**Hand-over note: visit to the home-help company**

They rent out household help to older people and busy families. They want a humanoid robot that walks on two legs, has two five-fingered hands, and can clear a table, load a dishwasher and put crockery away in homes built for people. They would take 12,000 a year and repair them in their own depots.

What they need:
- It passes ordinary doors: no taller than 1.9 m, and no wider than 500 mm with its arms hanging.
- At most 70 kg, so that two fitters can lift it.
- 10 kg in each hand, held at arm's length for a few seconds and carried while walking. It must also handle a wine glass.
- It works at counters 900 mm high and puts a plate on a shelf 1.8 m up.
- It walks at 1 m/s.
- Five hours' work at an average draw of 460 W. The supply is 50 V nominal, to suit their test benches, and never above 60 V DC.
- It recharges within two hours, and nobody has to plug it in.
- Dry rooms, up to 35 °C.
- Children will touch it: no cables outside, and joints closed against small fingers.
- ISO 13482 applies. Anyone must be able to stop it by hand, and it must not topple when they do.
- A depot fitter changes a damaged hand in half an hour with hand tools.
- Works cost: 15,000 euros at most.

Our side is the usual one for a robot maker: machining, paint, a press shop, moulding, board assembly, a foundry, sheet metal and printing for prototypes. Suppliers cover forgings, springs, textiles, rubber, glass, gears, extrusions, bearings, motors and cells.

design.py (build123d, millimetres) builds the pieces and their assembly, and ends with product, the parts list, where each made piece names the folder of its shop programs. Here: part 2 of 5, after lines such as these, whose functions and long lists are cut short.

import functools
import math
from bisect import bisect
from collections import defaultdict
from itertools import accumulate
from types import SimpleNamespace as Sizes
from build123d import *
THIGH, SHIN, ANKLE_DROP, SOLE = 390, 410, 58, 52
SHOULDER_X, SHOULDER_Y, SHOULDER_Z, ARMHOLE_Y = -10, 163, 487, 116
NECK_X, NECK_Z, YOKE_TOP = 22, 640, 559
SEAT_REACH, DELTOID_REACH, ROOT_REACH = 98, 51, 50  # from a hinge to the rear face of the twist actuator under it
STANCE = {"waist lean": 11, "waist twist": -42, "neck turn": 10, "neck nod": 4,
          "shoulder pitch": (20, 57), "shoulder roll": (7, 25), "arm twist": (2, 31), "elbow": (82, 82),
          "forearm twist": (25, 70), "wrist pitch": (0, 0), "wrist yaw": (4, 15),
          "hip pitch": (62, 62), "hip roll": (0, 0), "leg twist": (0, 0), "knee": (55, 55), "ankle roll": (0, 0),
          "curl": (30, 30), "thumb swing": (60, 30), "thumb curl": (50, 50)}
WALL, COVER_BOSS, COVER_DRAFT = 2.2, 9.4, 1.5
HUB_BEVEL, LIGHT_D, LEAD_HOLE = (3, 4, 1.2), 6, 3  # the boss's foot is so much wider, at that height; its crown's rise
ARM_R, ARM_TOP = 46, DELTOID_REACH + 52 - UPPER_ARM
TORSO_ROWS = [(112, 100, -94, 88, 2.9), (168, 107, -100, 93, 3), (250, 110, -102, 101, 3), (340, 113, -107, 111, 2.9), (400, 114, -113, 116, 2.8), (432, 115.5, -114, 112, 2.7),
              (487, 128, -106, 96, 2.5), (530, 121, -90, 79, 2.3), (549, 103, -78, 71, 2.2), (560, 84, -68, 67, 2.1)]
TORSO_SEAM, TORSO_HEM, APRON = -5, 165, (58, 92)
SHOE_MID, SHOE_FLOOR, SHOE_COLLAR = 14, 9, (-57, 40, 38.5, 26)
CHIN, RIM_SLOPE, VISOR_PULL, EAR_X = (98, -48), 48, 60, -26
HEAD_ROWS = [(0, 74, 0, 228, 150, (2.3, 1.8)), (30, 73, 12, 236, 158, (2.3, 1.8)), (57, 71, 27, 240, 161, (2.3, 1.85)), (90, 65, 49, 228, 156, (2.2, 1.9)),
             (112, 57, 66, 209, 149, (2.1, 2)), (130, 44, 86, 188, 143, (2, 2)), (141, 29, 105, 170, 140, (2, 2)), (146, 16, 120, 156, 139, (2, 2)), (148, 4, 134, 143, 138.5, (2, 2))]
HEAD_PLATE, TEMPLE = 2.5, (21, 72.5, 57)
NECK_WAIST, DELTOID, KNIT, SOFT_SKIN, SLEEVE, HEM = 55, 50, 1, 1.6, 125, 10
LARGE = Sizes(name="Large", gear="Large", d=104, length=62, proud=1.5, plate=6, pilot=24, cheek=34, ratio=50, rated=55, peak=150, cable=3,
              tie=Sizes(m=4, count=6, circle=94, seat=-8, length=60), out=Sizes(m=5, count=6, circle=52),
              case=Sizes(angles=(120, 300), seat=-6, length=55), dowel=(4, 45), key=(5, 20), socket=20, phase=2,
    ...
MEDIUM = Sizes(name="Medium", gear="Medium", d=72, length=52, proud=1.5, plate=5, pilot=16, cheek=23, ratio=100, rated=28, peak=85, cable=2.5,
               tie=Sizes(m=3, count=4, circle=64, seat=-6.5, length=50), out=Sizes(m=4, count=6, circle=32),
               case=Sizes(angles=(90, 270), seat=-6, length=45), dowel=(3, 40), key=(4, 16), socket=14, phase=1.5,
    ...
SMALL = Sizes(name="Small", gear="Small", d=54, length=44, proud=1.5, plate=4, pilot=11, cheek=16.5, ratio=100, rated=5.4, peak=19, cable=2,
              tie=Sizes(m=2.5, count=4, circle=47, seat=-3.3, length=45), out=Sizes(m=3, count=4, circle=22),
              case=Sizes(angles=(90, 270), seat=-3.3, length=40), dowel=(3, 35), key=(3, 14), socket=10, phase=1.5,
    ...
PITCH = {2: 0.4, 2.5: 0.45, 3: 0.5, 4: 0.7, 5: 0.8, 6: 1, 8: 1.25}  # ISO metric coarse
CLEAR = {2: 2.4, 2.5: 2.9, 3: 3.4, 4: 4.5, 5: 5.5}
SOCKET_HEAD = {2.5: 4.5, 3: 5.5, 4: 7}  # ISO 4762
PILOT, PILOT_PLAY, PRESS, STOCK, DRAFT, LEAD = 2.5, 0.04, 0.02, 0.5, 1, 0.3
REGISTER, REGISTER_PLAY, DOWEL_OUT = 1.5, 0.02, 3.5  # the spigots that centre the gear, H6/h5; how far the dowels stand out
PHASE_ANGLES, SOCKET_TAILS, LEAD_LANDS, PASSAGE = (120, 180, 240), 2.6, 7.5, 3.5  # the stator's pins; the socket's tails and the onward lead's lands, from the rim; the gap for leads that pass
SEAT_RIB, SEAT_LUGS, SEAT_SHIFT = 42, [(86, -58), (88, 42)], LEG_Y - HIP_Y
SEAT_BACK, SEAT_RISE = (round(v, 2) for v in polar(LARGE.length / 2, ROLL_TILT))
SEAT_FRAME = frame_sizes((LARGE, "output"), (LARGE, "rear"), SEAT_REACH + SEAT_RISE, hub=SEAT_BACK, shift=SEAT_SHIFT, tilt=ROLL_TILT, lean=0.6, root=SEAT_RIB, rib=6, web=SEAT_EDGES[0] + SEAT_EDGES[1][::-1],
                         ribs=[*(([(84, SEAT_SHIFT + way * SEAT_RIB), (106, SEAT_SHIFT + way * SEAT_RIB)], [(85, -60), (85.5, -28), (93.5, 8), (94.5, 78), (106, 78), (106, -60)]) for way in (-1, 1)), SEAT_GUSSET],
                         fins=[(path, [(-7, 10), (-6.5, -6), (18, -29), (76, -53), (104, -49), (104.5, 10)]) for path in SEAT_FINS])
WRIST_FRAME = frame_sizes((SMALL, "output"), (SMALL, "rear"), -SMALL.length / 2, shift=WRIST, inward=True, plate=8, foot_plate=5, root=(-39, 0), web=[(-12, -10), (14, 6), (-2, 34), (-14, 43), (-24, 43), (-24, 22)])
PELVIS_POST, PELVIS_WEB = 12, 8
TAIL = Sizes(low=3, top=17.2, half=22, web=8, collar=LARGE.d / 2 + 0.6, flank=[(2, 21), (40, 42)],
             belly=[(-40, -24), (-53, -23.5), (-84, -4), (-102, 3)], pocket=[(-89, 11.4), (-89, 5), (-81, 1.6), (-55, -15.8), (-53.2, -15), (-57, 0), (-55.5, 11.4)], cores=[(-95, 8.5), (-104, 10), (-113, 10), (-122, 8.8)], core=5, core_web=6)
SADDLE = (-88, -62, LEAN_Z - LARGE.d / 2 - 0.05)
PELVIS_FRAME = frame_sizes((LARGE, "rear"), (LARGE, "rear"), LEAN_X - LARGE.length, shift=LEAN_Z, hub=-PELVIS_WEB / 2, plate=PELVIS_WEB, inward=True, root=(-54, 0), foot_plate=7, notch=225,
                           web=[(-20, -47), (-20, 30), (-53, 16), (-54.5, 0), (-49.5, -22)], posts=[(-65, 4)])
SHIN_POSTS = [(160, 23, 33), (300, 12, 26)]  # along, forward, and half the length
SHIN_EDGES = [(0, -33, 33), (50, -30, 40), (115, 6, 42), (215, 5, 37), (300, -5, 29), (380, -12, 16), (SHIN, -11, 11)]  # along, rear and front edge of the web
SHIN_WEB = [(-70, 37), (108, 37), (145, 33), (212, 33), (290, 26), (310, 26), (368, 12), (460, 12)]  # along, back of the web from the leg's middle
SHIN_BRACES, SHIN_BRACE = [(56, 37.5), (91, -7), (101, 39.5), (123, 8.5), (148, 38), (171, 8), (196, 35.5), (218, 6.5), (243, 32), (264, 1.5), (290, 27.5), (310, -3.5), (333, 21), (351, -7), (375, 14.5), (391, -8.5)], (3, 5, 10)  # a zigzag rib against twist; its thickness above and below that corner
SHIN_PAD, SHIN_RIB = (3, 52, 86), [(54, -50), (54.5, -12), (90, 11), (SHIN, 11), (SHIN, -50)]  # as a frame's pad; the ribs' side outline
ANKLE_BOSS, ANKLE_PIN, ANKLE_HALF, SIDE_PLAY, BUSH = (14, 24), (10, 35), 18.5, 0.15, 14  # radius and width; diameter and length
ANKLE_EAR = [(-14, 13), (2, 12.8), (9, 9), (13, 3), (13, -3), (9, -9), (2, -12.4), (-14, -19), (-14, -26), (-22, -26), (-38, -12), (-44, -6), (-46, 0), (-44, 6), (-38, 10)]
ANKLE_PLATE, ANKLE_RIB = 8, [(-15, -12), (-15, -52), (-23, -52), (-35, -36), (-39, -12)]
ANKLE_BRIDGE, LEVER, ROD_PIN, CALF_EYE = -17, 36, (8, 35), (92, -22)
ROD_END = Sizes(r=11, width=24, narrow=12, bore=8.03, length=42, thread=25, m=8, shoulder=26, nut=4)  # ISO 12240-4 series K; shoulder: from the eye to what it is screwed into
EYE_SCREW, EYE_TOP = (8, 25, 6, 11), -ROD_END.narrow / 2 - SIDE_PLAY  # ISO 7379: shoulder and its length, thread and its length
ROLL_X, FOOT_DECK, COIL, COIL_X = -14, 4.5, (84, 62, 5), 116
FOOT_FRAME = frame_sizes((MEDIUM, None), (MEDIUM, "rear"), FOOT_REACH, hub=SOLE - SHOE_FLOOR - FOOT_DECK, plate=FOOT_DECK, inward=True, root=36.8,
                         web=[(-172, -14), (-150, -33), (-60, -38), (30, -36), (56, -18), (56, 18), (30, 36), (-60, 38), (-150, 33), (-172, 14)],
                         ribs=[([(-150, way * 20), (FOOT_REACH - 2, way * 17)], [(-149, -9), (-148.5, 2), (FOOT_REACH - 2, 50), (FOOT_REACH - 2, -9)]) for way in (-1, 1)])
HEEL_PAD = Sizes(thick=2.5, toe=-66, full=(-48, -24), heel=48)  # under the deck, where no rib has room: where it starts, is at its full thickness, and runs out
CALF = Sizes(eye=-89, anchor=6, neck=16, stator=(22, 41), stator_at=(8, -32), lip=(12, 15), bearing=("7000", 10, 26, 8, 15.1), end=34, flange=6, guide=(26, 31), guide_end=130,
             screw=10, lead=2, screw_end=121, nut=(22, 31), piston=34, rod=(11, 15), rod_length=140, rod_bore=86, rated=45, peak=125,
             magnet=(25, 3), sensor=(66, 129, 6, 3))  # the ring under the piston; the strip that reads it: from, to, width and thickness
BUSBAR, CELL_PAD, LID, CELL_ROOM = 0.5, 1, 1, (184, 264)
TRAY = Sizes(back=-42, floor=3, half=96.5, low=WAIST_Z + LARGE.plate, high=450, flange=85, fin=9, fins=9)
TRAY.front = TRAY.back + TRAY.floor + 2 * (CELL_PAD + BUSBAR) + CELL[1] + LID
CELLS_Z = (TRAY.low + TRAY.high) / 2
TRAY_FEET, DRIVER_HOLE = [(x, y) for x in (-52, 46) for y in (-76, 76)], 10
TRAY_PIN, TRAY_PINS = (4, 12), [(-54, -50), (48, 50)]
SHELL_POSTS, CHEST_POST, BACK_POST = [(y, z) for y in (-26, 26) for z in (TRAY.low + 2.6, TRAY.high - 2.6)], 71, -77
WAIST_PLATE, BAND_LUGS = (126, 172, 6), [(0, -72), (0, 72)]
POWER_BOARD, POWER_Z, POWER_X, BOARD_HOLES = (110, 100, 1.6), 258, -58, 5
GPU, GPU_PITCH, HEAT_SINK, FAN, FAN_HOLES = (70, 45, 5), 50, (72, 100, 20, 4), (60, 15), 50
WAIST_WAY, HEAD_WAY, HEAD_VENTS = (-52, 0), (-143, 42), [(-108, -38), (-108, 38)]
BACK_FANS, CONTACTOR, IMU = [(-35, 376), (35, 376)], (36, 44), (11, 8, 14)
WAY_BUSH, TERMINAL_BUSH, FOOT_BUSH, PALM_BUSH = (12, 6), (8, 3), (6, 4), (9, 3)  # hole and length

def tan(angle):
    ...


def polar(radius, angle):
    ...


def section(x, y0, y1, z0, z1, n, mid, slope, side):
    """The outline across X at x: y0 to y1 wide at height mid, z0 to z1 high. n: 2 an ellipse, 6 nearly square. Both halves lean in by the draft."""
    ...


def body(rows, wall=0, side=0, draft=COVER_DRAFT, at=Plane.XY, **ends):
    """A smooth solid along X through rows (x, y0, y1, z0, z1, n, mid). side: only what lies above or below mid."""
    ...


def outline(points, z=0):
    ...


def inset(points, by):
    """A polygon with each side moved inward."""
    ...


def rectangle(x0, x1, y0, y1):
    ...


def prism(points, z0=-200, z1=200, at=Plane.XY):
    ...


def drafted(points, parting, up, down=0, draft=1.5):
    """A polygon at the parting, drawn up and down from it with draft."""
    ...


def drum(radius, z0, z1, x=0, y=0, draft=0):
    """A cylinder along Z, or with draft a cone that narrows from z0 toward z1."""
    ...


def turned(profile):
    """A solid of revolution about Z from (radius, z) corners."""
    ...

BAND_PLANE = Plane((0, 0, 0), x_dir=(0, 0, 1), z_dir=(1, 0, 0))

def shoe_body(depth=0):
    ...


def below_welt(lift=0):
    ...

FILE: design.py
def shoe_collar():
    rear, front, half, radius = SHOE_COLLAR
    with BuildPart() as collar:
        with BuildSketch(Plane.XY.offset(45)), Locations(((rear + front) / 2, 0)):
            RectangleRounded(front - rear, 2 * half, radius)
        extrude(amount=99, taper=-0.7)
    return collar.part


def make_shoe_upper():
    with BuildPart() as upper:
        add(shoe_body())
        add([shoe_body(2.6), below_welt(), shoe_collar()], mode=Mode.SUBTRACT)
    return upper.part


def sole_room():
    """The bed of the foot frame, with the pockets of its heel pad and of the coil in it"""
    plan = inset(FOOT_FRAME.web, -2)
    bed = Rot(0, 0, 180) * (drafted(plan, SHOE_FLOOR, 30, draft=-1.5) + heel_pad(plan, SHOE_FLOOR))
    return bed + drafted(rectangle(COIL_X - COIL[0] / 2 - 1, COIL_X + COIL[0] / 2 + 1, -COIL[1] / 2 - 1, COIL[1] / 2 + 1), SHOE_FLOOR + 1, 0, COIL[2] + 1)


def make_sole():
    with BuildPart() as sole:
        add(shoe_body())
        add(below_welt(), mode=Mode.INTERSECT)
        add([sole_room(), drum(300, -60, 0)], mode=Mode.SUBTRACT)
    return sole.part


# ---------------------------------------------------------------- head
def slanted(angle, origin=(0, 0)):
    """A plane whose normal rises from forward by the angle; its Y is the robot's."""
    x, z = polar(1, angle)
    return Plane((origin[0], 0, origin[1]), x_dir=(z, 0, -x), z_dir=(x, 0, z))


RIM = slanted(90 - RIM_SLOPE, CHIN)  # in the head; X runs on from the back of the skull through the chin
VISOR = slanted(VISOR_PULL)  # the visor's own coordinates in the head


def head_body(depth=0):
    """The skull above its rim, in the visor's coordinates."""
    rows = [(u, -half, half, v0, v1, n, mid) for u, half, v0, v1, mid, n in HEAD_ROWS]
    along = Plane(VISOR.location.inverse() * Plane(RIM.origin, x_dir=RIM.z_dir, z_dir=-RIM.x_dir).location)
    if depth:
        top, shrink = rows[-1][0], lambda half: 1 - depth / half
        rows = [(u * shrink(top) - 0.2 * (u == 0), *(y * shrink(74) for y in (y0, y1)), *(125 + (v - 125) * shrink(105) for v in (v0, v1)), n, 125 + (mid - 125) * shrink(105)) for u, y0, y1, v0, v1, n, mid in rows]
    return body(rows, draft=0, at=along, count=18)


def behind_ear(shift=0):
    return VISOR.location.inverse() * prism(rectangle(-200, EAR_X + shift, -200, 200), -200, 300)


def temple_holes():
    return [hole(VISOR.to_local_coords(Vector(TEMPLE[0], way * (TEMPLE[1] + 1), TEMPLE[2])), (0, -way, 0), LIGHT_D + 0.1, 9) for way in (-1, 1)]


def moulded_visor():
    with BuildPart() as visor:
        add(head_body())
        add([head_body(2.4), behind_ear()], mode=Mode.SUBTRACT)
    return visor.part


def make_visor():
    with BuildPart() as visor:
        add(moulded_visor())
        add([bored(h) for h in temple_holes()], mode=Mode.SUBTRACT)
    return visor.part


def make_rear_head_shell():
    with BuildPart() as shell:
        add(head_body())
        add(head_body(2.4), mode=Mode.SUBTRACT)
        add(behind_ear(), mode=Mode.INTERSECT)
    return shell.part


def rim_outline(grow=0, z=0):
    """In the coordinates of RIM."""
    _, half, v0, v1, mid, n = HEAD_ROWS[0]
    return Plane((0, 0, z), x_dir=(0, 0, 1), z_dir=(-1, 0, 0)).location * section(0, -half - grow, half + grow, v0 - grow, v1 + grow, n, mid, 0, 0)


# ---------------------------------------------------------------- sleeves, drawn as they lie in the stance
RING = [360 * k / 24 for k in range(24)]


def ring_on(wire, centre, first, second):
    """Points of a closed flat wire at even angles about a centre, from the first direction toward the second."""
    fine = [edge @ (k / 400) for edge in wire.edges() for k in range(400)]
    angle = lambda p: math.degrees(math.atan2((p - centre).dot(second), (p - centre).dot(first)))
    return [min(fine, key=lambda p: abs((angle(p) - a + 180) % 360 - 180)) for a in RING]


def flowing(lines, count):
    """Rings along curves, each given by four control points."""
    return [[a * (1 - t) ** 3 + b * 3 * t * (1 - t) ** 2 + c * 3 * t * t * (1 - t) + d * t ** 3 for a, b, c, d in lines] for t in (k / count for k in range(count + 1))]


def tube(rings, depth=0):
    """The solid through rings of points, or what lies deeper than depth in it."""
    wires = []
    for k, ring in enumerate(rings):
        before, after, centre = rings[max(k - 1, 0)], rings[min(k + 1, len(rings) - 1)], sum(ring, Vector()) / len(ring)
        across = [ring[(i + 1) % len(ring)] - ring[i - 1] for i in range(len(ring))]
        axis = across[0].cross(across[len(ring) // 4])
        along = [axis] * len(ring) if k in (0, len(rings) - 1) else [b - a for a, b in zip(before, after)]
        normals = [a.cross(b).normalized() for a, b in zip(across, along)]
        way = math.copysign(depth, sum(n.dot(centre - p) for n, p in zip(normals, ring)))
        points, quarter = [p + n * way for p, n in zip(ring, normals)] * 2, len(ring) // 4
        spans = [(i * quarter, 1 + i % 2) for i in range(4)]
        wires.append(Wire([Edge.make_spline(points[i:i + quarter + 1], [across[j % len(ring)] / (2 * pace) for j in (i, i + quarter)], parameters=[j * pace for j in range(quarter + 1)], scale=False) for i, pace in spans]))
    return Solid.make_loft(wires)


def torso_cut(plane):
    """The outline in which a plane cuts the torso's skin, in the torso's coordinates."""
    rows = [(x, -half, half, z0, z1, n, TORSO_SEAM) for x, half, z0, z1, n in TORSO_ROWS]
    return section_of(body(rows, at=BAND_PLANE, count=26), plane)


def section_of(solid, plane):
    return max((solid & Face.make_rect(2000, 2000, plane)).faces(), key=lambda face: face.area).outer_wire()


def sleeve_end(hand):
    """How far below the shoulder the hem lies."""
    return round(polar(SLEEVE, STANCE["shoulder roll"][hand > 0])[0])


@functools.cache
def sleeve_rings(hand):
    """From the armhole over the shoulder to the hem. The origin is the shoulder; Y points outward, -Z along the arm as seen from the side."""
    pitch, roll = (STANCE[name][hand > 0] for name in ("shoulder pitch", "shoulder roll"))
    hole, out = ARMHOLE_Y - SHOULDER_Y, Vector(0, 1, 0)
    wire = Rot(0, pitch, 0) * Pos(-SHOULDER_X, -SHOULDER_Y, -SHOULDER_Z) * torso_cut(Plane.XZ.offset(-ARMHOLE_Y))
    first = ring_on(wire, Vector(0, hole, 0), Vector(0, 0, 1), Vector(1, 0, 0))
    down, side = Vector(0, *polar(1, roll - 90)), Vector(0, *polar(1, roll))
    arm = lambda far: [down * far + side * u + Vector(v, 0, 0) for u, v in (polar(ARM_R + KNIT + 0.05, a) for a in RING)]
    start = DELTOID_REACH + 16
    lines = [(p, p + out * max(0.8 * (q.Y - p.Y), 2.5), q - down * max(0.85 * (q - p).dot(down), 3), q) for p, q in zip(first, arm(start))]
    cap = [[p * (1 + (DELTOID / p.length) ** 14 * (0 < k < 12)) ** (1 / 14) for p in ring] for k, ring in enumerate(flowing(lines, 12))]
    armpit = min(p.Z for p in first)
    return [*([p - out * k * (1.6 + (p.Z - armpit) / 7) for p in first] for k in (2, 1)), *cap, *(arm(start + 9 * k) for k in range(1, 11))]


def shoulder_sleeve(hand):
    with BuildPart() as sleeve:
        add(tube(sleeve_rings(hand)))
        add(prism(rectangle(-200, 200, ARMHOLE_Y - SHOULDER_Y, 200), -sleeve_end(hand), 200), mode=Mode.INTERSECT)
        add(tube(sleeve_rings(hand), KNIT), mode=Mode.SUBTRACT)
        if hand < 0:
            mirror(about=Plane.XZ, mode=Mode.REPLACE)
    return sleeve.part


HEAD_ON_TORSO = Pos(NECK_X, 0, NECK_Z) * Rot(0, 0, STANCE["neck turn"]) * Rot(0, STANCE["neck nod"], 0)
NECK_TOP = Plane(HEAD_ON_TORSO * RIM.location).offset(-HEAD_PLATE)
COLLAR = Plane.XY.offset(TORSO_ROWS[-1][0])


@functools.cache
def neck_rings():
    """From the collar to the underside of the head plate, in the torso's coordinates."""
    _, half, back, front, n = TORSO_ROWS[-1]
    collar = BAND_PLANE.location * section(COLLAR.origin.Z, -half, half, back, front, (n, n), TORSO_SEAM, tan(COVER_DRAFT) * 2, 0)
    low = ring_on(collar, Vector(NECK_X / 2, 0, COLLAR.origin.Z), Vector(1, 0, 0), Vector(0, 1, 0))
    high = ring_on(NECK_TOP.location * rim_outline(), NECK_TOP.from_local_coords((-120, 0, 0)), NECK_TOP.x_dir, NECK_TOP.y_dir)
    lines = []
    for p, q, a in zip(low, high, RING):
        x, y = polar(NECK_WAIST, a)
        waist = lambda share, lean: Vector(NECK_X + lean + x * (0.78 if x > 0 else 1.08), y * 0.86, p.Z + share * (q.Z - p.Z))
        lines.append((p, waist(0.2, 2), waist(0.55, 8), q))
    return [[p - Vector(0, 0, 2) for p in low], *flowing(lines, 10), [q + NECK_TOP.z_dir * 2 for q in high]]


def make_neck_sleeve():
    # The knit is carried by a thin rubber skin
    with BuildPart() as sleeve:
        add(tube(neck_rings()))
        add(tube(neck_rings(), SOFT_SKIN), mode=Mode.SUBTRACT)
        add([prism(rectangle(-300, 300, -300, 300), 0, 200, NECK_TOP), prism(rectangle(-300, 300, -300, 300), -50, 0, COLLAR)], mode=Mode.SUBTRACT)
    return sleeve.part


# ---------------------------------------------------------------- holes
def hole(at, along, d, depth, thread=0, sink=0, reamed=False, point=118):
    """depth: of the full diameter. thread: how deep it is tapped. sink: the countersink's diameter at the mouth. point: the drill's angle."""
    return Sizes(at=Vector(at), along=Vector(along), d=d, depth=depth, thread=thread, sink=sink, reamed=reamed, point=point)


def core_d(h):
    return round(h.d - PITCH[h.d], 2) if h.thread else h.d


def bored(h):
    """What a hole takes away."""
    r, core = h.d / 2, core_d(h) / 2
    mouth = [(0, -1), (h.sink / 2 + 1, -1), (r, h.sink / 2 - r)] if h.sink else [(0, 0), (r, 0)]
    tapped = [(r, h.thread), (core, h.thread)] if h.thread else []
    return Plane(h.at, z_dir=h.along).location * turned([*mouth, *tapped, (core, h.depth), (0, h.depth + core / tan(h.point / 2))])


def through_tap(at, along, m, length):
    return hole(at, along, m, length + 4.5 * PITCH[m], length + 2.5 * PITCH[m])


def circle_of(screws):
    """Screws at even steps; for six the first output screw lies on X, and no tie screw does."""
    step = 360 / screws.count
    first = 0 if screws.count == 6 and not hasattr(screws, "seat") else step / 2
    return [polar(screws.circle / 2, first + k * step) for k in range(screws.count)]


def seat_holes(seat, size, role, plate, extra=0, from_face=False):
    """The bolt circle and the dowel where an actuator meets a frame, drilled from the frame's back or its face. extra: draft that stands on that back."""
    back = -plate - extra
    if role == "rear":
        start, way = (0, -1) if from_face else (back, 1)
        screws = [through_tap(seat.from_local_coords((x, y, start)), seat.z_dir * way, size.tie.m, plate + extra) for x, y in circle_of(size.tie)]
    else:
        screws = [hole(seat.from_local_coords((x, y, back)), seat.z_dir, CLEAR[size.out.m], plate + extra + 1, sink=2.24 * size.out.m + 2 * extra) for x, y in circle_of(size.out)]
    return [*screws, dowel_hole(seat, size, role, plate + extra, role == "rear" and not from_face)]


def dowel_spot(s):
    """Opposite the socket."""
    return -s.tie.circle / 2, 0


def case_spots(s):
    return [polar(s.tie.circle / 2, angle) for angle in s.case.angles]


def dowel_hole(seat, size, role, plate, from_back=False):
    """It clocks the actuator's case or output on a frame, and takes the torque that friction leaves."""
    (x, y), d = (dowel_spot(size), size.dowel[0]) if role == "rear" else ((0, size.out.circle / 2), size.key[0])
    return hole(seat.from_local_coords((x, y, -plate * from_back)), seat.z_dir * (1 if from_back else -1), d, plate + 1, reamed=True)


def pilot_hole(seat, size, plate):
    return hole(seat.from_local_coords((0, 0, 3)), -seat.z_dir, size.pilot, plate + 5, reamed=True, point=140)


def revolved(*profiles, holes=()):
    with BuildPart() as part:
        with BuildSketch(Plane.XZ):
            for profile in profiles:
                add(Face(outline(profile if area(profile) > 0 else profile[::-1])))
        revolve(axis=Axis.Z)
        if holes:
            add([bored(h) for h in holes], mode=Mode.SUBTRACT)
    return part.part


def area(points):
    return sum(a[0] * b[1] - a[1] * b[0] for a, b in zip(points, points[1:] + points[:1])) / 2


def band(inner, outer, z0, z1):
    """A ring's section, from diameters."""
    return rectangle(inner / 2, outer / 2, z0, z1)


# ---------------------------------------------------------------- standard parts
def screw(head, m, length, socket=0, deep=0):
    """head: its section above the shank, as (radius, z)."""
    with BuildPart() as part:
        add(turned([(0, -length), (0.39 * m, -length), (m / 2, 0.11 * m - length), *head, (0, head[-1][1])]))
        if socket:
            with BuildSketch(Plane.XY.offset(head[-1][1])):
                RegularPolygon(socket / 2, 6, major_radius=False)
            extrude(amount=-deep, mode=Mode.SUBTRACT)
    return part.part


def cap_screw(m, length):
    r = SOCKET_HEAD[m] / 2
    return screw([(m / 2, 0), (r, 0), (r, 0.9 * m), (0.9 * r, m)], m, length, {2.5: 2, 3: 2.5, 4: 3}[m], 0.55 * m)


def flat_screw(m, length):
    return screw([(m / 2, -0.62 * m), (1.12 * m, 0)], m, length, {3: 2, 4: 2.5, 5: 3}[m], 0.44 * m)


def pan_screw(m, length):
    r = {2: 2, 3: 2.8}[m]
    return screw([(m / 2, 0), (r, 0), (r, 0.36 * m), (0.6 * r, 0.8 * m)], m, length)


def dowel(d, length):
    return revolved([(0, 0), (0.4 * d, 0), (d / 2, 0.1 * d), (d / 2, length - 0.1 * d), (0.4 * d, length), (0, length)])


def cable_bush(d, length):
    """Its flange lies on z = 0. The barbs that keep it in are drawn as a tight fit"""
    r, bore = d / 2 + PRESS, d / 2 - 0.5
    return revolved([(bore, -length), (r, -length), (r, 0), (d / 2 + 1, 0), (d / 2 + 1, 0.6), (bore + 0.4, 0.6), (bore, 0.2)])


def bearing_ring(bearing, inner):
    _, bore, outside, width, split = bearing
    return revolved(band(bore, split, 0, width) if inner else band(split + 0.2, outside, 0, width))


# ---------------------------------------------------------------- actuators
def housing_end(s):
    return s.board_at - s.board - 1


def boss_end(s):
    return s.bearings_at[1] - s.bearing[3]


def lobed(s, z0, z1, grow=0):
    """The barrel with a lobe round each screw and the dowel, narrowing from z0 to z1."""
    lobe = (s.d - s.tie.circle) / 2 - 0.1
    return [drum(s.barrel / 2 + 0.4 + grow, z0, z1, draft=DRAFT), *(drum(lobe + grow, z0, z1, x, y, DRAFT) for x, y in (*circle_of(s.tie), *case_spots(s), dowel_spot(s)))]


def housing_room(s):
    """What the rear die forms: the motor's room round the bearing boss, and the cored bearing bore."""
    wall, end, lean = s.face - s.flange, housing_end(s) - STOCK, lambda z0, z1: abs(z1 - z0) * tan(1.5)
    seat, bore, lip = s.stator[1] / 2 - STOCK, s.bearing[2] / 2 - STOCK, s.bearing[2] / 2 - 1.6
    return turned([(0, end - 1), (seat + lean(0, 1), end - 1), (seat - lean(wall, end), wall - 0.8), (seat - lean(wall, end) - 0.8, wall), (s.boss / 2 + 0.8, wall), (s.boss / 2, wall - 0.8),
                   (s.boss / 2 - lean(wall, boss_end(s)), boss_end(s)), (bore, boss_end(s)), (bore - lean(s.bearings_at[0], boss_end(s)), s.bearings_at[0] - STOCK),
                   (lip, s.bearings_at[0] - STOCK), (lip - 0.1, s.face + 1), (0, s.face + 1)])


def cast_housing(s):
    with BuildPart() as casting:
        add(drum(s.d / 2 + STOCK, s.face - s.flange, s.face + STOCK, draft=2))
        add(lobed(s, s.face - s.flange, housing_end(s) - STOCK))
        add(housing_room(s), mode=Mode.SUBTRACT)
    return casting.part


def tie_holes(s, top, length):
    return [hole((x, y, top), (0, 0, -1), CLEAR[s.tie.m], length + 1) for x, y in circle_of(s.tie)]


def stack_holes(s, top, length):
    """What passes through the housing and the circular spline."""
    case = [hole((x, y, top), (0, 0, -1), CLEAR[s.tie.m], length + 1) for x, y in case_spots(s)]
    return [*tie_holes(s, top, length), *case, hole((*dowel_spot(s), top), (0, 0, -1), s.dowel[0], length + 1, reamed=True)]


def bearing_seat(bearing):
    """Its radius, G6: the outer rings slide in, and are bonded under a light axial preload."""
    return (bearing[2] + PRESS) / 2


def housing(s):
    end, seat, bore = housing_end(s), s.stator[1] / 2, bearing_seat(s.bearing)
    with BuildPart() as part:
        add(cast_housing(s))
        with BuildSketch(Plane.XZ):
            Polygon((0, s.face - 0.8), (s.cup / 2 + 2, s.face - 0.8), (s.cup / 2 + 2, s.face), (s.d / 2, s.face), (s.d / 2, s.face - s.flange - 0.5), (s.d, s.face - s.flange - 0.5), (s.d, 0), (0, 0), align=None)
            Polygon((0, end - 2), (s.d, end - 2), (s.d, end), (seat + LEAD, end), (seat, end + LEAD), (seat, s.stator_at[0]), (seat - 2, s.stator_at[0]), (seat - 2, end + 1), (0, end + 1), align=None)
            Polygon((0, boss_end(s) - 1), (bore + LEAD + 0.3, boss_end(s) - 0.3), (bore, boss_end(s) + LEAD), (bore, s.bearings_at[0]), (0, s.bearings_at[0]), align=None)
        revolve(axis=Axis.Z, mode=Mode.SUBTRACT)
        add([bored(h) for h in stack_holes(s, s.face, s.face - end)], mode=Mode.SUBTRACT)
    return part.part


def board_screws(s):
    return [polar(s.spigot / 2 - 2.2, angle) for angle in (90, 210, 330)]


def cover_room(s):
    """The room for the board's parts, and the notch for the bus socket and the leads that pass beside it."""
    rim, floor = housing_end(s) + 1 + STOCK, s.floor - s.length
    room = drum(s.spigot / 2, rim + 1, floor, draft=2) + drafted(rectangle(s.spigot / 2 - 6, s.d, -s.socket / 2 - 0.35, s.socket / 2 + PASSAGE), rim + 1, 0, rim + 1 - floor, 2)
    return room.cut(*(drum(2.8, floor - 1, rim + 2, x, y, 2) for x, y in board_screws(s)))


def cast_cover(s):
    with BuildPart() as casting:
        add(lobed(s, housing_end(s) + 1 + STOCK, -s.length - STOCK, -0.25))
        add(drum(s.pilot / 2 + STOCK, -s.length, -s.length - PILOT - STOCK, draft=2))
        add(cover_room(s), mode=Mode.SUBTRACT)
    return casting.part


def cover_holes(s):
    rim, down = housing_end(s), (0, 0, -1)
    case = [*(through_tap((x, y, rim), down, s.tie.m, rim + s.length) for x, y in case_spots(s)), hole((*dowel_spot(s), rim), down, s.dowel[0] - PRESS, rim + s.length + 1, reamed=True)]
    return [*tie_holes(s, rim, rim + s.length), *case, *(through_tap((x, y, rim + 1), down, 2, rim + 1 + s.length) for x, y in board_screws(s))]


def bus_socket(s):
    """It is soldered to the board and looks out of the cover's notch; the rib in its mouth keys the plug."""
    half, floor, rim, back, mouth = s.socket / 2, s.floor - s.length + 0.1, housing_end(s), s.spigot / 2 - 2 * SOCKET_TAILS, s.barrel / 2 - 0.8
    with BuildPart() as socket:
        add([prism(rectangle(back, mouth, -half, half), floor, rim - 0.1), prism(rectangle(back, s.spigot / 2 - 0.6, -half, half), floor, rim + 1)])
        add(prism(rectangle(mouth - 5, mouth, 0.7 - half, half - 0.7), floor + 0.7, rim - 0.8), mode=Mode.SUBTRACT)
        add(prism(rectangle(mouth - 5, mouth, half - 3, half - 2), floor, floor + 1.6))
    return socket.part

def rear_cover(s):
    rim, spigot, pilot, tip = housing_end(s), (s.stator[1] - PILOT_PLAY) / 2, (s.pilot - PILOT_PLAY) / 2, -s.length - PILOT
    with BuildPart() as part:
        add(cast_cover(s))
        with BuildSketch(Plane.XZ):
            Polygon((0, tip), (pilot - LEAD, tip), (pilot, tip + LEAD), (pilot, -s.length), (s.d, -s.length), (s.d, rim), (spigot, rim), (spigot, rim + 1), (0, rim + 1), align=None)
        revolve(axis=Axis.Z, mode=Mode.INTERSECT)
        add([bored(h) for h in cover_holes(s)], mode=Mode.SUBTRACT)
    return part.part


def rotor_shaft_profile(s):
    r, collar, front, rear = (s.bearing[1] + s.tight) / 2, s.bearing[4] / 2 - 0.4, s.wave[0], s.rotor_end
    first, second = s.bearings_at[0] - s.bearing[3], s.bearings_at[1]
    return [(s.shaft_bore / 2, front), (r - LEAD, front), (r, front - LEAD), (r, first), (collar, first), (collar, second), (r, second), (r, rear + LEAD), (r - LEAD, rear), (s.shaft_bore / 2, rear)]


def output_shaft_profile(s):
    pilot, (bore, tube), end = (s.pilot - PILOT_PLAY) / 2, (d / 2 for d in s.tube), s.rotor_end - s.ring - 0.3
    return [(bore, end), (tube - LEAD, end), (tube, end + LEAD), (tube, s.hub_end), (pilot - LEAD, s.hub_end), (pilot, s.hub_end + LEAD), (pilot, PILOT - LEAD), (pilot - LEAD, PILOT), (bore, PILOT)]


def phase_spots(s):
    return [polar(sum(s.stator) / 4, angle) for angle in PHASE_ANGLES]


def stator(s, driver=None):
    """Its three pins plug into the driver board as the cover goes on; a fixture on the dowel's hole clocks it while it is bonded."""
    # The spring contacts in the board's plated holes aren't drawn
    (inner, outer), (front, rear), driver = s.stator, s.stator_at, driver or s
    with BuildPart() as part:
        add(revolved(band(inner, outer - 0.04, rear, front)))
        add([drum(driver.phase / 2, rear, driver.board_at - driver.board - 1.5, x, y) for x, y in phase_spots(driver)])
    return part.part


def rotor(s):
    bore, bell, magnets, disc = (s.bearing[1] - PRESS) / 2, s.boss / 2 + 0.5, s.stator[0] / 2 - 0.4, boss_end(s) - 0.6
    hub = s.bearing[4] / 2 - 0.4
    return revolved([(bore, s.rotor_end), (magnets, s.rotor_end), (magnets, s.stator_at[0] - 1), (bell, s.stator_at[0] - 1), (bell, disc), (hub, disc), (hub, boss_end(s)), (bore, boss_end(s))])


def motor_encoder(s):
    return revolved(band(s.stator[0] * 0.62, s.stator[0] - 1, s.rotor_end - s.ring, s.rotor_end))


def output_encoder(s):
    return revolved(band(s.tube[1] + PILOT_PLAY, s.stator[0] * 0.62 - 2, s.rotor_end - s.ring - 0.3, s.rotor_end - 0.3))


def wave_generator(s):
    bore, rim, hub, (front, rear) = s.bearing[1] / 2, s.cup / 2 - 0.8, s.bearing[4] / 2 - 0.4, s.wave
    web = (front - rear) * 0.3
    return revolved([(bore, s.bearings_at[0]), (hub, s.bearings_at[0]), (hub, rear + web), (0.72 * rim, rear + web), (0.72 * rim, rear), (rim, rear), (rim, front), (0.72 * rim, front),
                     (0.72 * rim, front - web), (hub + 1, front - web), (hub + 1, front), (bore, front)])


def output_holes(s, d, top, length):
    key = hole((0, -s.out.circle / 2, top), (0, 0, -1), s.key[0] - PRESS * (top == 0), length)
    return [*(hole((x, y, top), (0, 0, -1), d, length) for x, y in circle_of(s.out)), key]


def flexspline(s):
    hub, cup, base = s.out.circle / 2 + s.out.m * 0.9, s.cup / 2 - 0.1, s.race_end - 0.7
    return revolved([(s.pilot / 2, s.hub_end), (hub, s.hub_end), (hub, base - 0.5), (cup - 0.5, base - 0.5), (cup - 0.5, s.wave[1]), (cup, s.wave[1]), (cup, base), (hub, base), (hub, s.race_end), (s.pilot / 2, s.race_end)],
                    holes=output_holes(s, s.out.m, s.race_end, s.race_end - s.hub_end))


def circular_spline(s):
    """Its spigot lies in the housing, and the output bearing's in its recess."""
    teeth, recess, spigot, floor = s.cup / 2 + 0.1, s.cup / 2 + 2, s.cup / 2 + 2 - REGISTER_PLAY / 2, s.race_end - REGISTER - 0.2
    return revolved([(teeth, s.face - 0.6), (spigot, s.face - 0.6), (spigot, s.face), (s.d / 2, s.face), (s.d / 2, s.race_end), (recess + LEAD, s.race_end), (recess, s.race_end - LEAD), (recess, floor),
                     (teeth + 1.2, floor), (teeth + 1.2, s.wave[0]), (teeth, s.wave[0])], holes=stack_holes(s, s.race_end, s.race_end - s.face))


def raceway(s, gap):
    middle, vee = (s.race_end - s.proud) / 2, (-s.race_end - s.proud) * 0.28
    return [(s.race / 2 + gap, middle - vee), (s.race / 2 + gap + vee, middle), (s.race / 2 + gap, middle + vee)]


def output_inner_ring(s):
    bore = (s.pilot - PILOT_PLAY - PRESS) / 2
    return revolved([(bore, s.race_end), (s.race / 2, s.race_end), *raceway(s, 0), (s.race / 2, -LEAD), (s.race / 2 - LEAD, 0), (bore, 0)], holes=output_holes(s, CLEAR[s.out.m], 0, -s.race_end))


def output_outer_ring(s):
    """Its spigot centres it, and with it the flexspline, in the circular spline."""
    bore, inner, outer, tip = s.race / 2 + 0.2, s.cup / 2 + 0.6, s.cup / 2 + 2 - REGISTER_PLAY / 2, s.race_end - REGISTER
    section = [(bore, s.race_end), (inner, s.race_end), (inner, tip), (outer, tip), (outer, s.race_end), (s.d / 2, s.race_end), (s.d / 2, -s.proud), (bore, -s.proud), *raceway(s, 0.2)[::-1]]
    with BuildPart() as ring:
        add(revolved(section, holes=stack_holes(s, 0, -s.race_end)[:-1]))
        add([drum(SOCKET_HEAD[s.tie.m] / 2 + 0.2, 0, seat, x, y) for spots, seat in ((circle_of(s.tie), s.tie.seat), (case_spots(s), s.case.seat)) for x, y in spots], mode=Mode.SUBTRACT)
    return ring.part


def driver_board_sizes(s):
    """Outer and inner diameter, and the screw holes as seen from the side that carries the parts."""
    return s.stator[1] - 0.8, s.tube[0] + 1, [(x, -y) for x, y in board_screws(s)]


def driver_board(s, hollow=True):
    outer, inner, screws = driver_board_sizes(s)
    with BuildPart() as board:
        with BuildSketch():
            Circle(outer / 2)
            if hollow:
                Circle(inner / 2, mode=Mode.SUBTRACT)
            with Locations(*screws):
                Circle(1.1, mode=Mode.SUBTRACT)
            with Locations(*phase_spots(s)):
                Circle(s.phase / 2, mode=Mode.SUBTRACT)
        extrude(amount=s.board)
    return board.part


# ---------------------------------------------------------------- link frames
def seat_radius(size, role):
    return size.d / 2 if role == "rear" else size.cheek


def cheek_seat(f):
    """Seats have their origin on the mating face, Z toward the actuator, and X toward its cable notch."""
    if f.flipped:
        return Plane((0, 0, -f.plate), x_dir=(0, -1, 0), z_dir=(0, 0, -1))
    if f.notch:
        return Plane.XY.rotated((0, 0, f.notch))
    return Plane((0, 0, 0), x_dir=(1, 0, 0) if f.cheek[1] == "rear" else (0, 1, 0), z_dir=(polar(1, f.tilt)[1], 0, polar(1, f.tilt)[0]))


def foot_seat(f):
    notch = (0, 1, 0) if f.foot[1] == "output" else (0, 0, 1) if f.flipped or f is FOOT_FRAME else (0, -1, 0) if f is WRIST_FRAME else (0, *polar(1, 120)) if f is PELVIS_FRAME else (0, 0, -1)
    return Plane((f.reach, f.shift, f.hub), x_dir=notch, z_dir=(1, 0, 0))


PELVIS_FAR_SEAT = Plane((0, 0, -PELVIS_WEB), x_dir=(*polar(1, PELVIS_FRAME.notch + 15), 0), z_dir=(0, 0, -1))


def parting(f):
    """Its height at the foot."""
    return -f.plate / 2 if f is PELVIS_FRAME else -f.plate / polar(1, f.tilt)[0] - f.reach * tan(f.tilt)


def foot_draft(f):
    return (f.hub + seat_radius(*f.foot) - parting(f)) * tan(f.lean)


def foot_slab(f):
    tall, extra = f.hub + seat_radius(*f.foot) - parting(f) + 0.5, foot_draft(f)
    return drafted(rectangle(f.reach - f.foot_plate - extra, f.reach + STOCK + extra, f.shift - 90, f.shift + 90), parting(f), tall, tall, f.lean)


def foot_roots(f):
    return [f.shift + y for y in (f.root if isinstance(f.root, tuple) else (-f.root, f.root))]


def foot_outline(f):
    """The foot's disc, with flanks down to the web."""
    r, centre = seat_radius(*f.foot), Vector(f.shift, f.hub)
    corners = [Vector(y, parting(f)) for y in foot_roots(f)]
    with BuildSketch() as plan:
        with Locations(centre):
            Circle(r)
        for corner in corners:
            far = (corner - centre).length
            if far > r + 0.5:
                touch = [centre + ((corner - centre) * (r / far)).rotate(Axis.Z, way * math.degrees(math.acos(r / far))) for way in (-1, 1)]
                add(Face(outline([(p.X, p.Y) for p in (corner, touch[1], centre, touch[0])])))
        if f.hub - parting(f) > 1:
            add(Face(outline([(p.X, p.Y) for p in (*corners, centre)])))
    return Solid.extrude(Plane.YZ.offset(f.reach - 20).location * plan.sketch.face(), (40, 0, 0))


def rib(f, path, side, way):
    low = parting(f) - 2 * bool(f.tilt)
    tall = max(z for _, z in side) - low + 1
    wide = f.rib + 2 * tall * tan(DRAFT) * (not f.tilt)
    strip = [*path, *((x, y + way * wide) for x, y in path[::-1])]
    return drafted(strip, low, tall, draft=DRAFT * (0.6 if f.tilt else 1)) & prism(side, at=Plane.XZ)


def fin(f, path, side, way):
    strip = [*((x, y + way * 0.8) for x, y in path), *((x, y + way * 8.6) for x, y in path[::-1])]
    return drafted(strip, 11, 0, 66, DRAFT * 0.6) & prism(side, at=Plane.XZ) & prism(rectangle(-200, 200, -200, 200), -99, 1 - f.plate, cheek_seat(f))


def braces(path, thick, low, side):
    """Diagonal ribs from point to point, a little lower than the side outline of the edge ribs."""
    tall, lower = max(z for _, z in side) - low, [(x, z - 0.5) for x, z in side]
    strips = [[(p.X, p.Y) for p in (a - n, b - n, b + n, a + n)] for a, b in ((Vector(a), Vector(b)) for a, b in zip(path, path[1:])) for n in [(b - a).normalized().rotate(Axis.Z, 90) * (thick / 2 + tall * tan(0.6) / 2)]]
    return [drafted(strip, low, tall, draft=0.6) & prism(lower, at=Plane.XZ) for strip in strips]


def neck_pad(f):
    thick, full, end, radius = f.pad
    low, side = -f.plate, prism([(-99, -f.plate), (-99, -f.plate - thick), (full, -f.plate - thick), (end, -f.plate)], at=Plane.XZ)
    pad = drafted(f.web, low, 0, thick + 1, DRAFT).fuse(drum(radius, low, low - thick - 1, draft=DRAFT)) & side
    for x, y in f.posts:
        pad -= drum(COVER_BOSS / 2 + 0.8, low, low - thick - 1, x, y, -3)
    for a, b in zip(f.braces, f.braces[1:3]):  # cored under the braces
        a, b = Vector(a), Vector(b)
        along = (b - a).normalized()
        side = along.rotate(Axis.Z, 90) * 1.2
        pad -= drafted([(p.X, p.Y) for p in (a + along * 2 - side, b - along * 2 - side, b - along * 2 + side, a + along * 2 + side)], low - thick + 1.6, 0, 3, -10)
    return pad


def heel_pad(plan, low):
    """It carries the heel, which stands out behind the roll actuator's seat."""
    side = [(HEEL_PAD.toe, low), *((x, low - HEEL_PAD.thick) for x in HEEL_PAD.full), (HEEL_PAD.heel, low)]
    return drafted(plan, low, 0, HEEL_PAD.thick + 1, DRAFT) & prism(side, at=Plane.XZ)


def back_of(f):
    """How far the cheek's back lies from its face."""
    return f.plate + f.pad[0]


def tail():
    """The beam, its saddle, and the flanks that lead from it into the foot."""
    f, (x0, x1, saddle) = PELVIS_FRAME, SADDLE
    middle, rear = parting(f), f.reach - 2
    beam = drafted([(rear, TAIL.low), (rear, TAIL.top), (TAIL.belly[0][0], TAIL.top), *TAIL.belly], middle, TAIL.half, TAIL.half, DRAFT * 0.6)
    for way in (1, -1):
        beam -= drum(TAIL.collar, middle + way * 2.5, middle + way * 30, draft=-DRAFT)
        beam -= drafted(TAIL.pocket, middle + way * TAIL.web / 2, 30 * (way > 0), 30 * (way < 0), -DRAFT)
    flanks = prism([(y, middle + way * half) for way, rows in ((1, TAIL.flank), (-1, TAIL.flank[::-1])) for y, half in rows], at=Plane.YZ)
    heel = f.reach - f.foot_plate
    above = drafted([(heel - 5, TAIL.low + 9), (heel + 4, TAIL.low), (0, TAIL.low), (0, 99), (heel - 5, 99)], middle, 50, 50, DRAFT * 0.6)
    return [beam, drafted(rectangle(x0, x1, TAIL.top - 2, saddle + STOCK), middle, 10, 10, DRAFT), foot_slab(f) & flanks & above]


def screw_grooves(f):
    """Room for the heads of the two screws next to the foot."""
    return [drum(1.2 * f.cheek[0].out.m + 0.8, 0, 130, y, x, -0.5) for x, y in circle_of(f.cheek[0].out) if y > 1]


def cast_frame(f):
    low, radius, both = parting(f), seat_radius(*f.cheek), f is PELVIS_FRAME
    with BuildPart() as casting:
        if f.tilt:
            add([drafted(f.web, low - 2, 14 - low + 6, draft=DRAFT), drum(radius + 1, low - 2, 20, draft=DRAFT)])
            add(prism(rectangle(-200, 200, -200, 200), -f.plate, 0, cheek_seat(f)), mode=Mode.INTERSECT)
        else:
            add(drafted(f.web, low, -low, -low * both, DRAFT))
            if f.cheek[1]:
                add([drum(radius, low, z, draft=DRAFT) for z in (0, -f.plate)[:1 + both]])
        add(foot_slab(f) & foot_outline(f))
        for (path, side), way in zip(f.ribs, (1, -1, 1)):
            add(rib(f, path, side, way))
        if f.tilt:
            add(prism(rectangle(-200, 200, -200, 200), -99, -f.plate, cheek_seat(f)), mode=Mode.SUBTRACT)
            add([fin(f, path, side, way) for (path, side), way in zip(f.fins, (1, -1))])
        if f.pad[0]:
            add(neck_pad(f))
        if f is FOOT_FRAME:
            add(heel_pad(f.web, low))
        if f.braces:
            add([drafted(plan, low, top - low, draft=DRAFT) - drum(f.cheek[0].barrel / 2 + 1, 0, top + 1, draft=-DRAFT) for plan, top in f.stubs])
            add(braces(f.braces, f.rib + 2, low, f.ribs[0][1]))
        if f.flipped:
            add(screw_grooves(f), mode=Mode.SUBTRACT)
        if both:
            add([*tail(), *(drum(3.2, low, low + way * PELVIS_POST, x, y, DRAFT * 0.6) for x, y in f.posts for way in (1, -1))])
            add([drum(TAIL.core / 2, low + way * TAIL.core_web / 2, low + way * 34, x, y, -DRAFT) for x, y in TAIL.cores for way in (1, -1)], mode=Mode.SUBTRACT)
        elif f.posts:
            add([drum(3.4 + (f.post_top - low) * tan(DRAFT), low, f.post_top, x, y, DRAFT) for x, y in f.posts])
            if ties := [drafted(rectangle(x, f.reach - 1, y - 2.6, y + 2.6), low, f.post_top - 1 - low, draft=DRAFT) for x, y in f.posts if f.reach - x < 12]:
                add(ties)
    return casting.part


SIDE_MILL = 12


def facing(f):
    """What is milled off the foot's mating face."""
    r = seat_radius(*f.foot)
    if f is PELVIS_FRAME:
        with BuildSketch() as slot, Locations((f.reach + SIDE_MILL / 2, TAIL.top + 0.2 + 60)):
            SlotOverall(120, SIDE_MILL, rotation=90)
        return [Solid.extrude(Pos(0, 0, -70) * slot.sketch.face(), (0, 0, 140)), prism(rectangle(SADDLE[0] - 1, SADDLE[1] + 1, SADDLE[2], SADDLE[2] + 5), -30, 30)]
    if f is FOOT_FRAME:
        return [prism(rectangle(f.reach, f.reach + 16, -60, 60), 1, 99)]
    return [foot_seat(f).location * drum(facing_radius(f), 0, 5)]


def facing_radius(f):
    return seat_radius(*f.foot) + 1 if f.inward else math.ceil(max(seat_radius(*f.foot), *(math.hypot(y - f.shift, f.hub - parting(f) + 2) for y in foot_roots(f)))) + 1


def cover_tap(at, along):
    return hole(at, along, 3, 13.5, 11)


def frame_holes(f):
    """Pilot bores, and the bolt circles and the covers' holes."""
    (size, role), (foot, foot_role) = f.cheek, f.foot
    pilots = [pilot_hole(foot_seat(f), foot, f.foot_plate)] + [pilot_hole(cheek_seat(f), size, back_of(f))] * bool(role)
    holes = seat_holes(foot_seat(f), foot, foot_role, f.foot_plate, round(foot_draft(f), 1) + 0.1, not f.inward) + (seat_holes(cheek_seat(f), size, role, back_of(f), from_face=bool(f.pad[0])) if role else [])
    holes += [through_tap((x, y, -f.plate), (0, 0, 1), 3, f.plate) for x, y in f.lugs]
    if f is PELVIS_FRAME:
        holes += seat_holes(PELVIS_FAR_SEAT, size, role, f.plate) + [through_tap((x, y, parting(f) - PELVIS_POST), (0, 0, 1), 3, 2 * PELVIS_POST) for x, y in f.posts]
    elif f is FOOT_FRAME:
        holes.append(hole((-COIL_X, 0, 0), (0, 0, -1), FOOT_BUSH[0], f.plate + 1))
    elif f is SEAT_FRAME:
        holes += [through_tap((x + SEAT_RISE, f.shift + way * (SEAT_RIB + 0.5), y + SEAT_BACK), (0, -way, 0), 3, 8) for x, y in SEAT_LUGS for way in (1, -1)]
    else:
        holes += [cover_tap((x, y, z), (0, 0, way)) for x, y in f.posts for z, way in ((-f.plate, 1), (f.post_top, -1))]
    return pilots, holes


def link_frame(f, hand=1):
    with BuildPart() as frame:
        add(cast_frame(f))
        add([*facing(f), *(bored(h) for holes in frame_holes(f) for h in holes)], mode=Mode.SUBTRACT)
        if hand < 0:
            mirror(about=Plane.XZ, mode=Mode.REPLACE)
    return frame.part


# ---------------------------------------------------------------- shin and ankle
SHIN_SEAT = Plane((0, 0, -LARGE.length / 2), x_dir=(0, 1, 0), z_dir=(0, 0, 1))


def behind_shin_web(lift=0):
    """All that lies behind the web's back, or behind a face so far in front of it."""
    line = [(x, lift * (1 if x < 110 else 0.75) - z) for x, z in SHIN_WEB]
    return prism([*line, (line[-1][0], -99), (line[0][0], -99)], at=Plane.XZ)


def shin_pad():
    """It thickens the neck below the knee, and leaves a groove for the harness."""
    (thick, full, end), back = SHIN_PAD, -SHIN_WEB[0][1]
    (_, rear, front), (x, low, high) = SHIN_EDGES[:2]
    plan = [(0, rear + 0.1), (x, low + 0.1), (end, low + 0.1), (end, high - 0.1), (x, high - 0.1), (0, front - 0.1)]
    pad = drafted(plan, back, 0, thick + 1, DRAFT).fuse(drum(LARGE.cheek - 0.1, back, back - thick - 1, draft=DRAFT))
    return (pad & prism([(-99, back), (-99, back - thick), (full, back - thick), (end, back)], at=Plane.XZ)) - drafted(rectangle(0, end + 2, -2.5, 2.5), back - thick - 1, thick + 1, draft=3)


def cast_shin_frame():
    low, (radius, width), (eye_x, eye_y), (thin, thick, corner) = -SHIN_WEB[0][1] - 1, ANKLE_BOSS, CALF_EYE, SHIN_BRACE
    rear, front = ([(row[0], row[k]) for row in SHIN_EDGES] for k in (1, 2))
    gusset_edge = [rear[1], (eye_x + 3, rear[1][1]), (eye_x + 27, 9)]
    with BuildPart() as casting:
        add([drafted(rear + front[::-1], low, 34, draft=DRAFT), drum(LARGE.cheek, low, 0, draft=DRAFT), drafted([*gusset_edge, (rear[1][0], 9)], low, 20, draft=DRAFT)])
        add(behind_shin_web(LARGE.plate), mode=Mode.INTERSECT)
        side = prism(SHIN_RIB, at=Plane.XZ)
        add([drafted([*edge[1:], *((x, y + way * (4.5 if 100 < x < 350 else 6)) for x, y in edge[:0:-1])], low, 52, draft=DRAFT * 0.6) & side for edge, way in ((rear, 1), (front, -1))])
        add([*braces(SHIN_BRACES[:corner + 1], thin, low, SHIN_RIB), *braces(SHIN_BRACES[corner:], thick, low, SHIN_RIB)])
        add([drum(radius + 0.5, low, width / 2, SHIN, 0, DRAFT), drum(8.5, low, EYE_TOP, eye_x, eye_y, DRAFT)])
        toward_rib = Pos(eye_x, eye_y) * Rot(0, 0, math.degrees(math.atan2(rear[2][1] - rear[1][1], rear[2][0] - rear[1][0])))
        add(toward_rib * (drafted(rectangle(-8.4, 8.4, 0, 16), low, EYE_TOP - 3 - low, draft=DRAFT) - drafted(rectangle(-4.5, 4.5, 9, 20), low, 40, draft=-DRAFT)))
        add([drum(4.7, low, half, x, y, DRAFT) for x, y, half in SHIN_POSTS])
        add([behind_shin_web(), drum(BUSH / 2 - 0.3, width / 2, low, SHIN, 0, DRAFT), drum(2.35, EYE_TOP + 0.1, low, eye_x, eye_y, DRAFT)], mode=Mode.SUBTRACT)
        add(shin_pad())
        add(drafted(rectangle(-60, 3 - LARGE.cheek, -30, 30), low + 1, 20, 5, -DRAFT), mode=Mode.SUBTRACT)  # a flat for the gate
    return casting.part


def eye_seat():
    """How deep the shoulder screw's shoulder lies: it is sunk in the boss, so that its thread takes no bending."""
    return ROD_END.narrow / 2 + SIDE_PLAY - EYE_SCREW[1]


def shin_holes():
    width, (shoulder, _, m, thread), sunk = ANKLE_BOSS[1], EYE_SCREW, EYE_TOP - eye_seat()
    pilots = [pilot_hole(SHIN_SEAT, LARGE, LARGE.plate + SHIN_PAD[0]), hole((SHIN, 0, width / 2), (0, 0, -1), BUSH - PRESS, width + 1, reamed=True)]
    covers = [cover_tap((x, y, -way * half), (0, 0, way)) for x, y, half in SHIN_POSTS for way in (1, -1)]
    eye = [hole((*CALF_EYE, EYE_TOP), (0, 0, -1), shoulder, sunk, reamed=True), hole((*CALF_EYE, EYE_TOP), (0, 0, -1), m, 32, sunk + thread + 2)]
    return pilots, [*seat_holes(SHIN_SEAT, LARGE, "output", LARGE.plate, SHIN_PAD[0]), *covers, *eye]


def shin_frame(hand):
    with BuildPart() as frame:
        add(cast_shin_frame())
        add([bored(h) for holes in shin_holes() for h in holes], mode=Mode.SUBTRACT)
        if hand < 0:
            mirror(about=Plane.XZ, mode=Mode.REPLACE)
    return frame.part


ANKLE_SEAT = Plane((ROLL_X, 0, -ANKLE_DROP), x_dir=(0, 1, 0), z_dir=(1, 0, 0))
ANKLE_SLOT = ANKLE_BOSS[1] / 2 + SIDE_PLAY


def cast_ankle_yoke():
    with BuildPart() as casting:
        plate = [drum(MEDIUM.cheek, 0, -ANKLE_PLATE, draft=DRAFT), drafted(rectangle(-ANKLE_HALF, ANKLE_HALF, 0, ANKLE_DROP + ANKLE_BRIDGE + 1), 0, 0, ANKLE_PLATE, DRAFT)]
        ribs = [drafted(rectangle(way * 12.7, way * ANKLE_HALF, 0, 90), 0, 0, 34, DRAFT) for way in (1, -1)]
        ears = [drafted(rectangle(way * (ANKLE_SLOT - 1.2), way * ANKLE_HALF, 20, 90), 0, 30, 34, DRAFT) for way in (1, -1)]
        add([ANKLE_SEAT.location * solid for solid in plate])
        add([(ANKLE_SEAT.location * slab) & prism(side, at=Plane.XZ) for slabs, side in ((ears, ANKLE_EAR), (ribs, ANKLE_RIB)) for slab in slabs])
    return casting.part


def ankle_holes():
    pins = [hole((x, -ANKLE_HALF, 0), (0, 1, 0), d - PRESS, 2 * ANKLE_HALF + 1, reamed=True) for x, d in ((0, ANKLE_PIN[0]), (-LEVER, ROD_PIN[0]))]
    return [pilot_hole(ANKLE_SEAT, MEDIUM, ANKLE_PLATE), *pins], seat_holes(ANKLE_SEAT, MEDIUM, "output", ANKLE_PLATE)


def make_ankle_yoke():
    with BuildPart() as yoke:
        add(cast_ankle_yoke())
        add([prism(rectangle(-60, 30, -ANKLE_SLOT, ANKLE_SLOT), ANKLE_BRIDGE, 30), *(bored(h) for holes in ankle_holes() for h in holes)], mode=Mode.SUBTRACT)
    return yoke.part


def rod_end(width):
    """Its pin lies along Y and its M8 shank points to +Z."""
    e = ROD_END
    with BuildPart() as part:
        with BuildSketch(Plane.XZ):
            Circle(e.r)
        extrude(amount=4.5, both=True)
        Cylinder(6.5, width, rotation=(90, 0, 0))
        add(drum(e.m / 2, 7, e.length))
        Cylinder(e.bore / 2, 2 * width, rotation=(90, 0, 0), mode=Mode.SUBTRACT)
    return part.part


def lock_nut():
    """ISO 4035 M8"""
    with BuildPart() as nut:
        with BuildSketch():
            RegularPolygon(6.5, 6, major_radius=False)
            Circle(ROD_END.m / 2, mode=Mode.SUBTRACT)
        extrude(amount=ROD_END.nut)
        add(turned([(0, 0), (6.5, 0), (7.6, 0.8), (7.6, ROD_END.nut - 0.8), (6.5, ROD_END.nut), (0, ROD_END.nut)]), mode=Mode.INTERSECT)
    return nut.part


def stroke_sensor():
    start, end, width, thick = CALF.sensor
    r = CALF.guide[1] / 2 + 0.05
    with BuildPart() as part:
        add(prism(rectangle(r - 1, r + thick, -width / 2, width / 2), start, end))
        add(drum(r, start, end), mode=Mode.SUBTRACT)
    return part.part


def ankle_bush():
    bore, r, length = (ANKLE_PIN[0] + 0.05) / 2, BUSH / 2, ANKLE_BOSS[1] / 2
    return revolved([(bore, 0), (r - 0.5, 0), (r, 0.5), (r, length), (bore + 0.5, length), (bore, length - 0.5)])


def shoulder_screw():
    """ISO 7379; the shoulder seats on z = 0."""
    shoulder, length, m, thread = EYE_SCREW
    r = shoulder / 2 - 0.01
    return screw([(m / 2, 0), (r, 0), (r, length), (6.5, length), (6.5, length + 5.5)], m, thread, 4, 3)


def calf_anchor_profile():
    face, r = -SMALL.length, SMALL.d / 2
    back, neck = face - CALF.anchor, CALF.eye + ROD_END.shoulder
    return [(SMALL.pilot / 2, face), (r, face), (r, back), (CALF.neck / 2, back), (CALF.neck / 2, neck + 1), (CALF.neck / 2 - 1, neck), (ROD_END.m / 2, neck), (ROD_END.m / 2, face - 3), (SMALL.pilot / 2, face - 3)]


def calf_housing_profile():
    rear, r, seat, bore = housing_end(SMALL), SMALL.d / 2, CALF.stator[1] / 2, bearing_seat(CALF.bearing)
    return [(seat + LEAD, rear), (r, rear), (r, CALF.end), (bore + LEAD, CALF.end), (bore, CALF.end - LEAD), (bore, CALF.lip[1]), (bore - 2.5, CALF.lip[1]), (bore - 2.5, CALF.lip[0]),
            (seat - 1.5, CALF.lip[0]), (seat - 1.5, CALF.stator_at[0]), (seat, CALF.stator_at[0]), (seat, rear + LEAD)]


def calf_housing_holes():
    return [hole((x, y, z), (0, 0, way), SMALL.tie.m, 13.5, 11.5) for x, y in circle_of(SMALL.tie) for z, way in ((housing_end(SMALL), 1), (CALF.end, -1))]


def calf_guide_profile():
    (bore, outer), spigot, nose = (d / 2 for d in CALF.guide), bearing_seat(CALF.bearing) - PILOT_PLAY / 2, CALF.lip[1] + 2 * CALF.bearing[3]
    top = CALF.end + CALF.flange
    return [(spigot - 2, nose), (spigot - LEAD, nose), (spigot, nose + LEAD), (spigot, CALF.end), (SMALL.d / 2, CALF.end), (SMALL.d / 2, top), (outer, top), (outer, CALF.guide_end),
            (bore + LEAD, CALF.guide_end), (bore, CALF.guide_end - LEAD), (bore, CALF.end + 2), (spigot - 2, CALF.end + 2)]


def push_rod_profile():
    """From the piston's top, z = 0, to the rod end's shoulder."""
    piston, nut, (bore, rod), end, tap = CALF.guide[0] / 2 - 0.03, (CALF.nut[0] + PILOT_PLAY) / 2, (d / 2 for d in CALF.rod), CALF.rod_length, ROD_END.m / 2
    return [(nut, 0), (piston - 0.5, 0), (piston, 0.5), (piston, CALF.piston), (rod, CALF.piston), (rod, end), (tap, end), (tap, end - 19), (3.4, end - 19), (3.4, end - 24), (0, end - 24 - 3.4 / tan(59)),
            (0, CALF.rod_bore + bore / tan(59)), (bore, CALF.rod_bore), (bore, CALF.nut[1]), (nut, CALF.nut[1])]


def calf_rotor():
    bore, magnets, hub = (CALF.screw - PRESS) / 2, CALF.stator[0] / 2 - 0.4, CALF.bearing[4] / 2 - 0.4
    front, rear = CALF.stator_at
    return revolved([(bore, SMALL.rotor_end), (14.3, SMALL.rotor_end), (14.3, rear - 0.5), (magnets, rear - 0.5), (magnets, front), (hub, front), (hub, CALF.lip[1]), (bore, CALF.lip[1])])


def roller_screw():
    r, collar = CALF.screw / 2, CALF.lip[1] + 2 * CALF.bearing[3]
    return revolved([(0, SMALL.rotor_end), (r + SMALL.tight / 2, SMALL.rotor_end), (r + SMALL.tight / 2, collar), (r + 2, collar), (r + 2, collar + 3), (r, collar + 3), (r, CALF.screw_end), (0, CALF.screw_end)])


# ---------------------------------------------------------------- torso; the tray's X is the robot's Y, its Y is up and its Z forward
def plate(length, width, thickness, radius=0, holes=(), d=3.2):
    with BuildPart() as part:
        with BuildSketch():
            RectangleRounded(length, width, radius) if radius else Rectangle(length, width)
            if holes:
                with Locations(*holes):
                    Circle(d / 2, mode=Mode.SUBTRACT)
        extrude(amount=thickness)
    return part.part


def corners(board):
    return [(x * (board[0] / 2 - BOARD_HOLES), y * (board[1] / 2 - BOARD_HOLES)) for x in (-1, 1) for y in (-1, 1)]


FAN_SCREWS = [(way * FAN_HOLES / 2, way * FAN_HOLES / 2) for way in (-1, 1)]
WAIST_SEAT = Plane((0, 0, 0), x_dir=(0, 1, 0), z_dir=(0, 0, -1))


def harness_groove():
    return drafted(rectangle(WAIST_WAY[0] - 5, 0, -4, 4), LARGE.plate + 1, 0, LARGE.plate + 1 - PILOT, 3)


def cast_waist_plate():
    length, width, corner = WAIST_PLATE
    x, y = length / 2, width / 2
    plan = [(x, corner - y), (x, y - corner), (x - 2 * corner, y), (2 * corner - x, y), (-x, y - corner), (-x, corner - y), (2 * corner - x, -y), (x - 2 * corner, -y)]
    with BuildPart() as casting:
        add(drafted(plan, LARGE.plate + STOCK, 0, LARGE.plate + STOCK, 2))
        add(harness_groove(), mode=Mode.SUBTRACT)
    return casting.part


def waist_plate_holes():
    top, down = LARGE.plate, (0, 0, -1)
    taps = [through_tap((x, y, top), down, m, top) for places, m in ((TRAY_FEET, 4), (BAND_LUGS, 3)) for x, y in places]
    pins = [hole((x, y, top), down, TRAY_PIN[0] - PRESS, top + 1, reamed=True) for x, y in TRAY_PINS]
    return [pilot_hole(WAIST_SEAT, LARGE, top)], [*seat_holes(WAIST_SEAT, LARGE, "output", top), *taps, *pins]


def make_waist_plate():
    with BuildPart() as part:
        add(cast_waist_plate())
        add([drum(200, LARGE.plate, 20), *(bored(h) for holes in waist_plate_holes() for h in holes)], mode=Mode.SUBTRACT)
    return part.part


def cell_room():
    depth = TRAY.front - TRAY.back - TRAY.floor
    half, tall = (v / 2 + depth * tan(DRAFT) for v in CELL_ROOM)
    return drafted(rectangle(-half, half, CELLS_Z - tall, CELLS_Z + tall), TRAY.front, 0, depth, DRAFT)


def tray_bosses():
    return [*((x, POWER_Z + y) for x, y in corners(POWER_BOARD)), *((y + dy, z + dz) for y, z in BACK_FANS for dy, dz in FAN_SCREWS)]


def tray_wall():
    """At the top and the bottom, by the lid."""
    return CELLS_Z - TRAY.low - CELL_ROOM[1] / 2 - (TRAY.front - TRAY.back - TRAY.floor) * tan(DRAFT)


def cast_tray():
    deep, stock, wall = TRAY.front - TRAY.back, STOCK + (TRAY.front - BACK_POST) * tan(DRAFT), tray_wall()
    flange = [(-34, BACK_POST), (34, BACK_POST), (TRAY.flange - 2, -62), (TRAY.flange, TRAY.front), (TRAY.flange - 1, 55), (34, CHEST_POST)]
    flange += [(-34, CHEST_POST), (1 - TRAY.flange, 55), (-TRAY.flange, TRAY.front), (2 - TRAY.flange, -62)]
    with BuildPart() as casting:
        add(drafted(rectangle(-TRAY.half, TRAY.half, TRAY.low - stock, TRAY.high + stock), TRAY.front, 0, deep, DRAFT))
        for face, way in ((TRAY.low, 1), (TRAY.high, -1)):
            front = drafted(rectangle(-99, 99, face - way * stock, face + way * wall), TRAY.front, 40, 0, DRAFT * 0.6)
            back = drafted(rectangle(-99, 99, face - way * (stock - deep * tan(DRAFT)), face + way * (wall + 0.8)), TRAY.back, 0, 40, DRAFT)
            add([slab & prism(flange, -500, 0, Plane.XZ) for slab in (front, back)])
        for k in range(TRAY.fins):
            y = (k - TRAY.fins // 2) * 10
            add(drafted(rectangle(y - 1.4, y + 1.4, TRAY.low + 22, TRAY.high - 22), TRAY.back, 0, TRAY.fin, 3))
        add([drum(4, TRAY.back, POWER_X, y, z, 2) for y, z in tray_bosses()])
        add(cell_room(), mode=Mode.SUBTRACT)
    return casting.part


def tray_pin_spots():
    return [Vector(y, TRAY.low, x) for x, y in TRAY_PINS]


def tray_slot_plane():
    """The slot points at the first dowel's hole: it clocks the tray, and leaves the dowels' distance free."""
    first, second = tray_pin_spots()
    return Plane(second, x_dir=second - first, z_dir=(0, 1, 0))
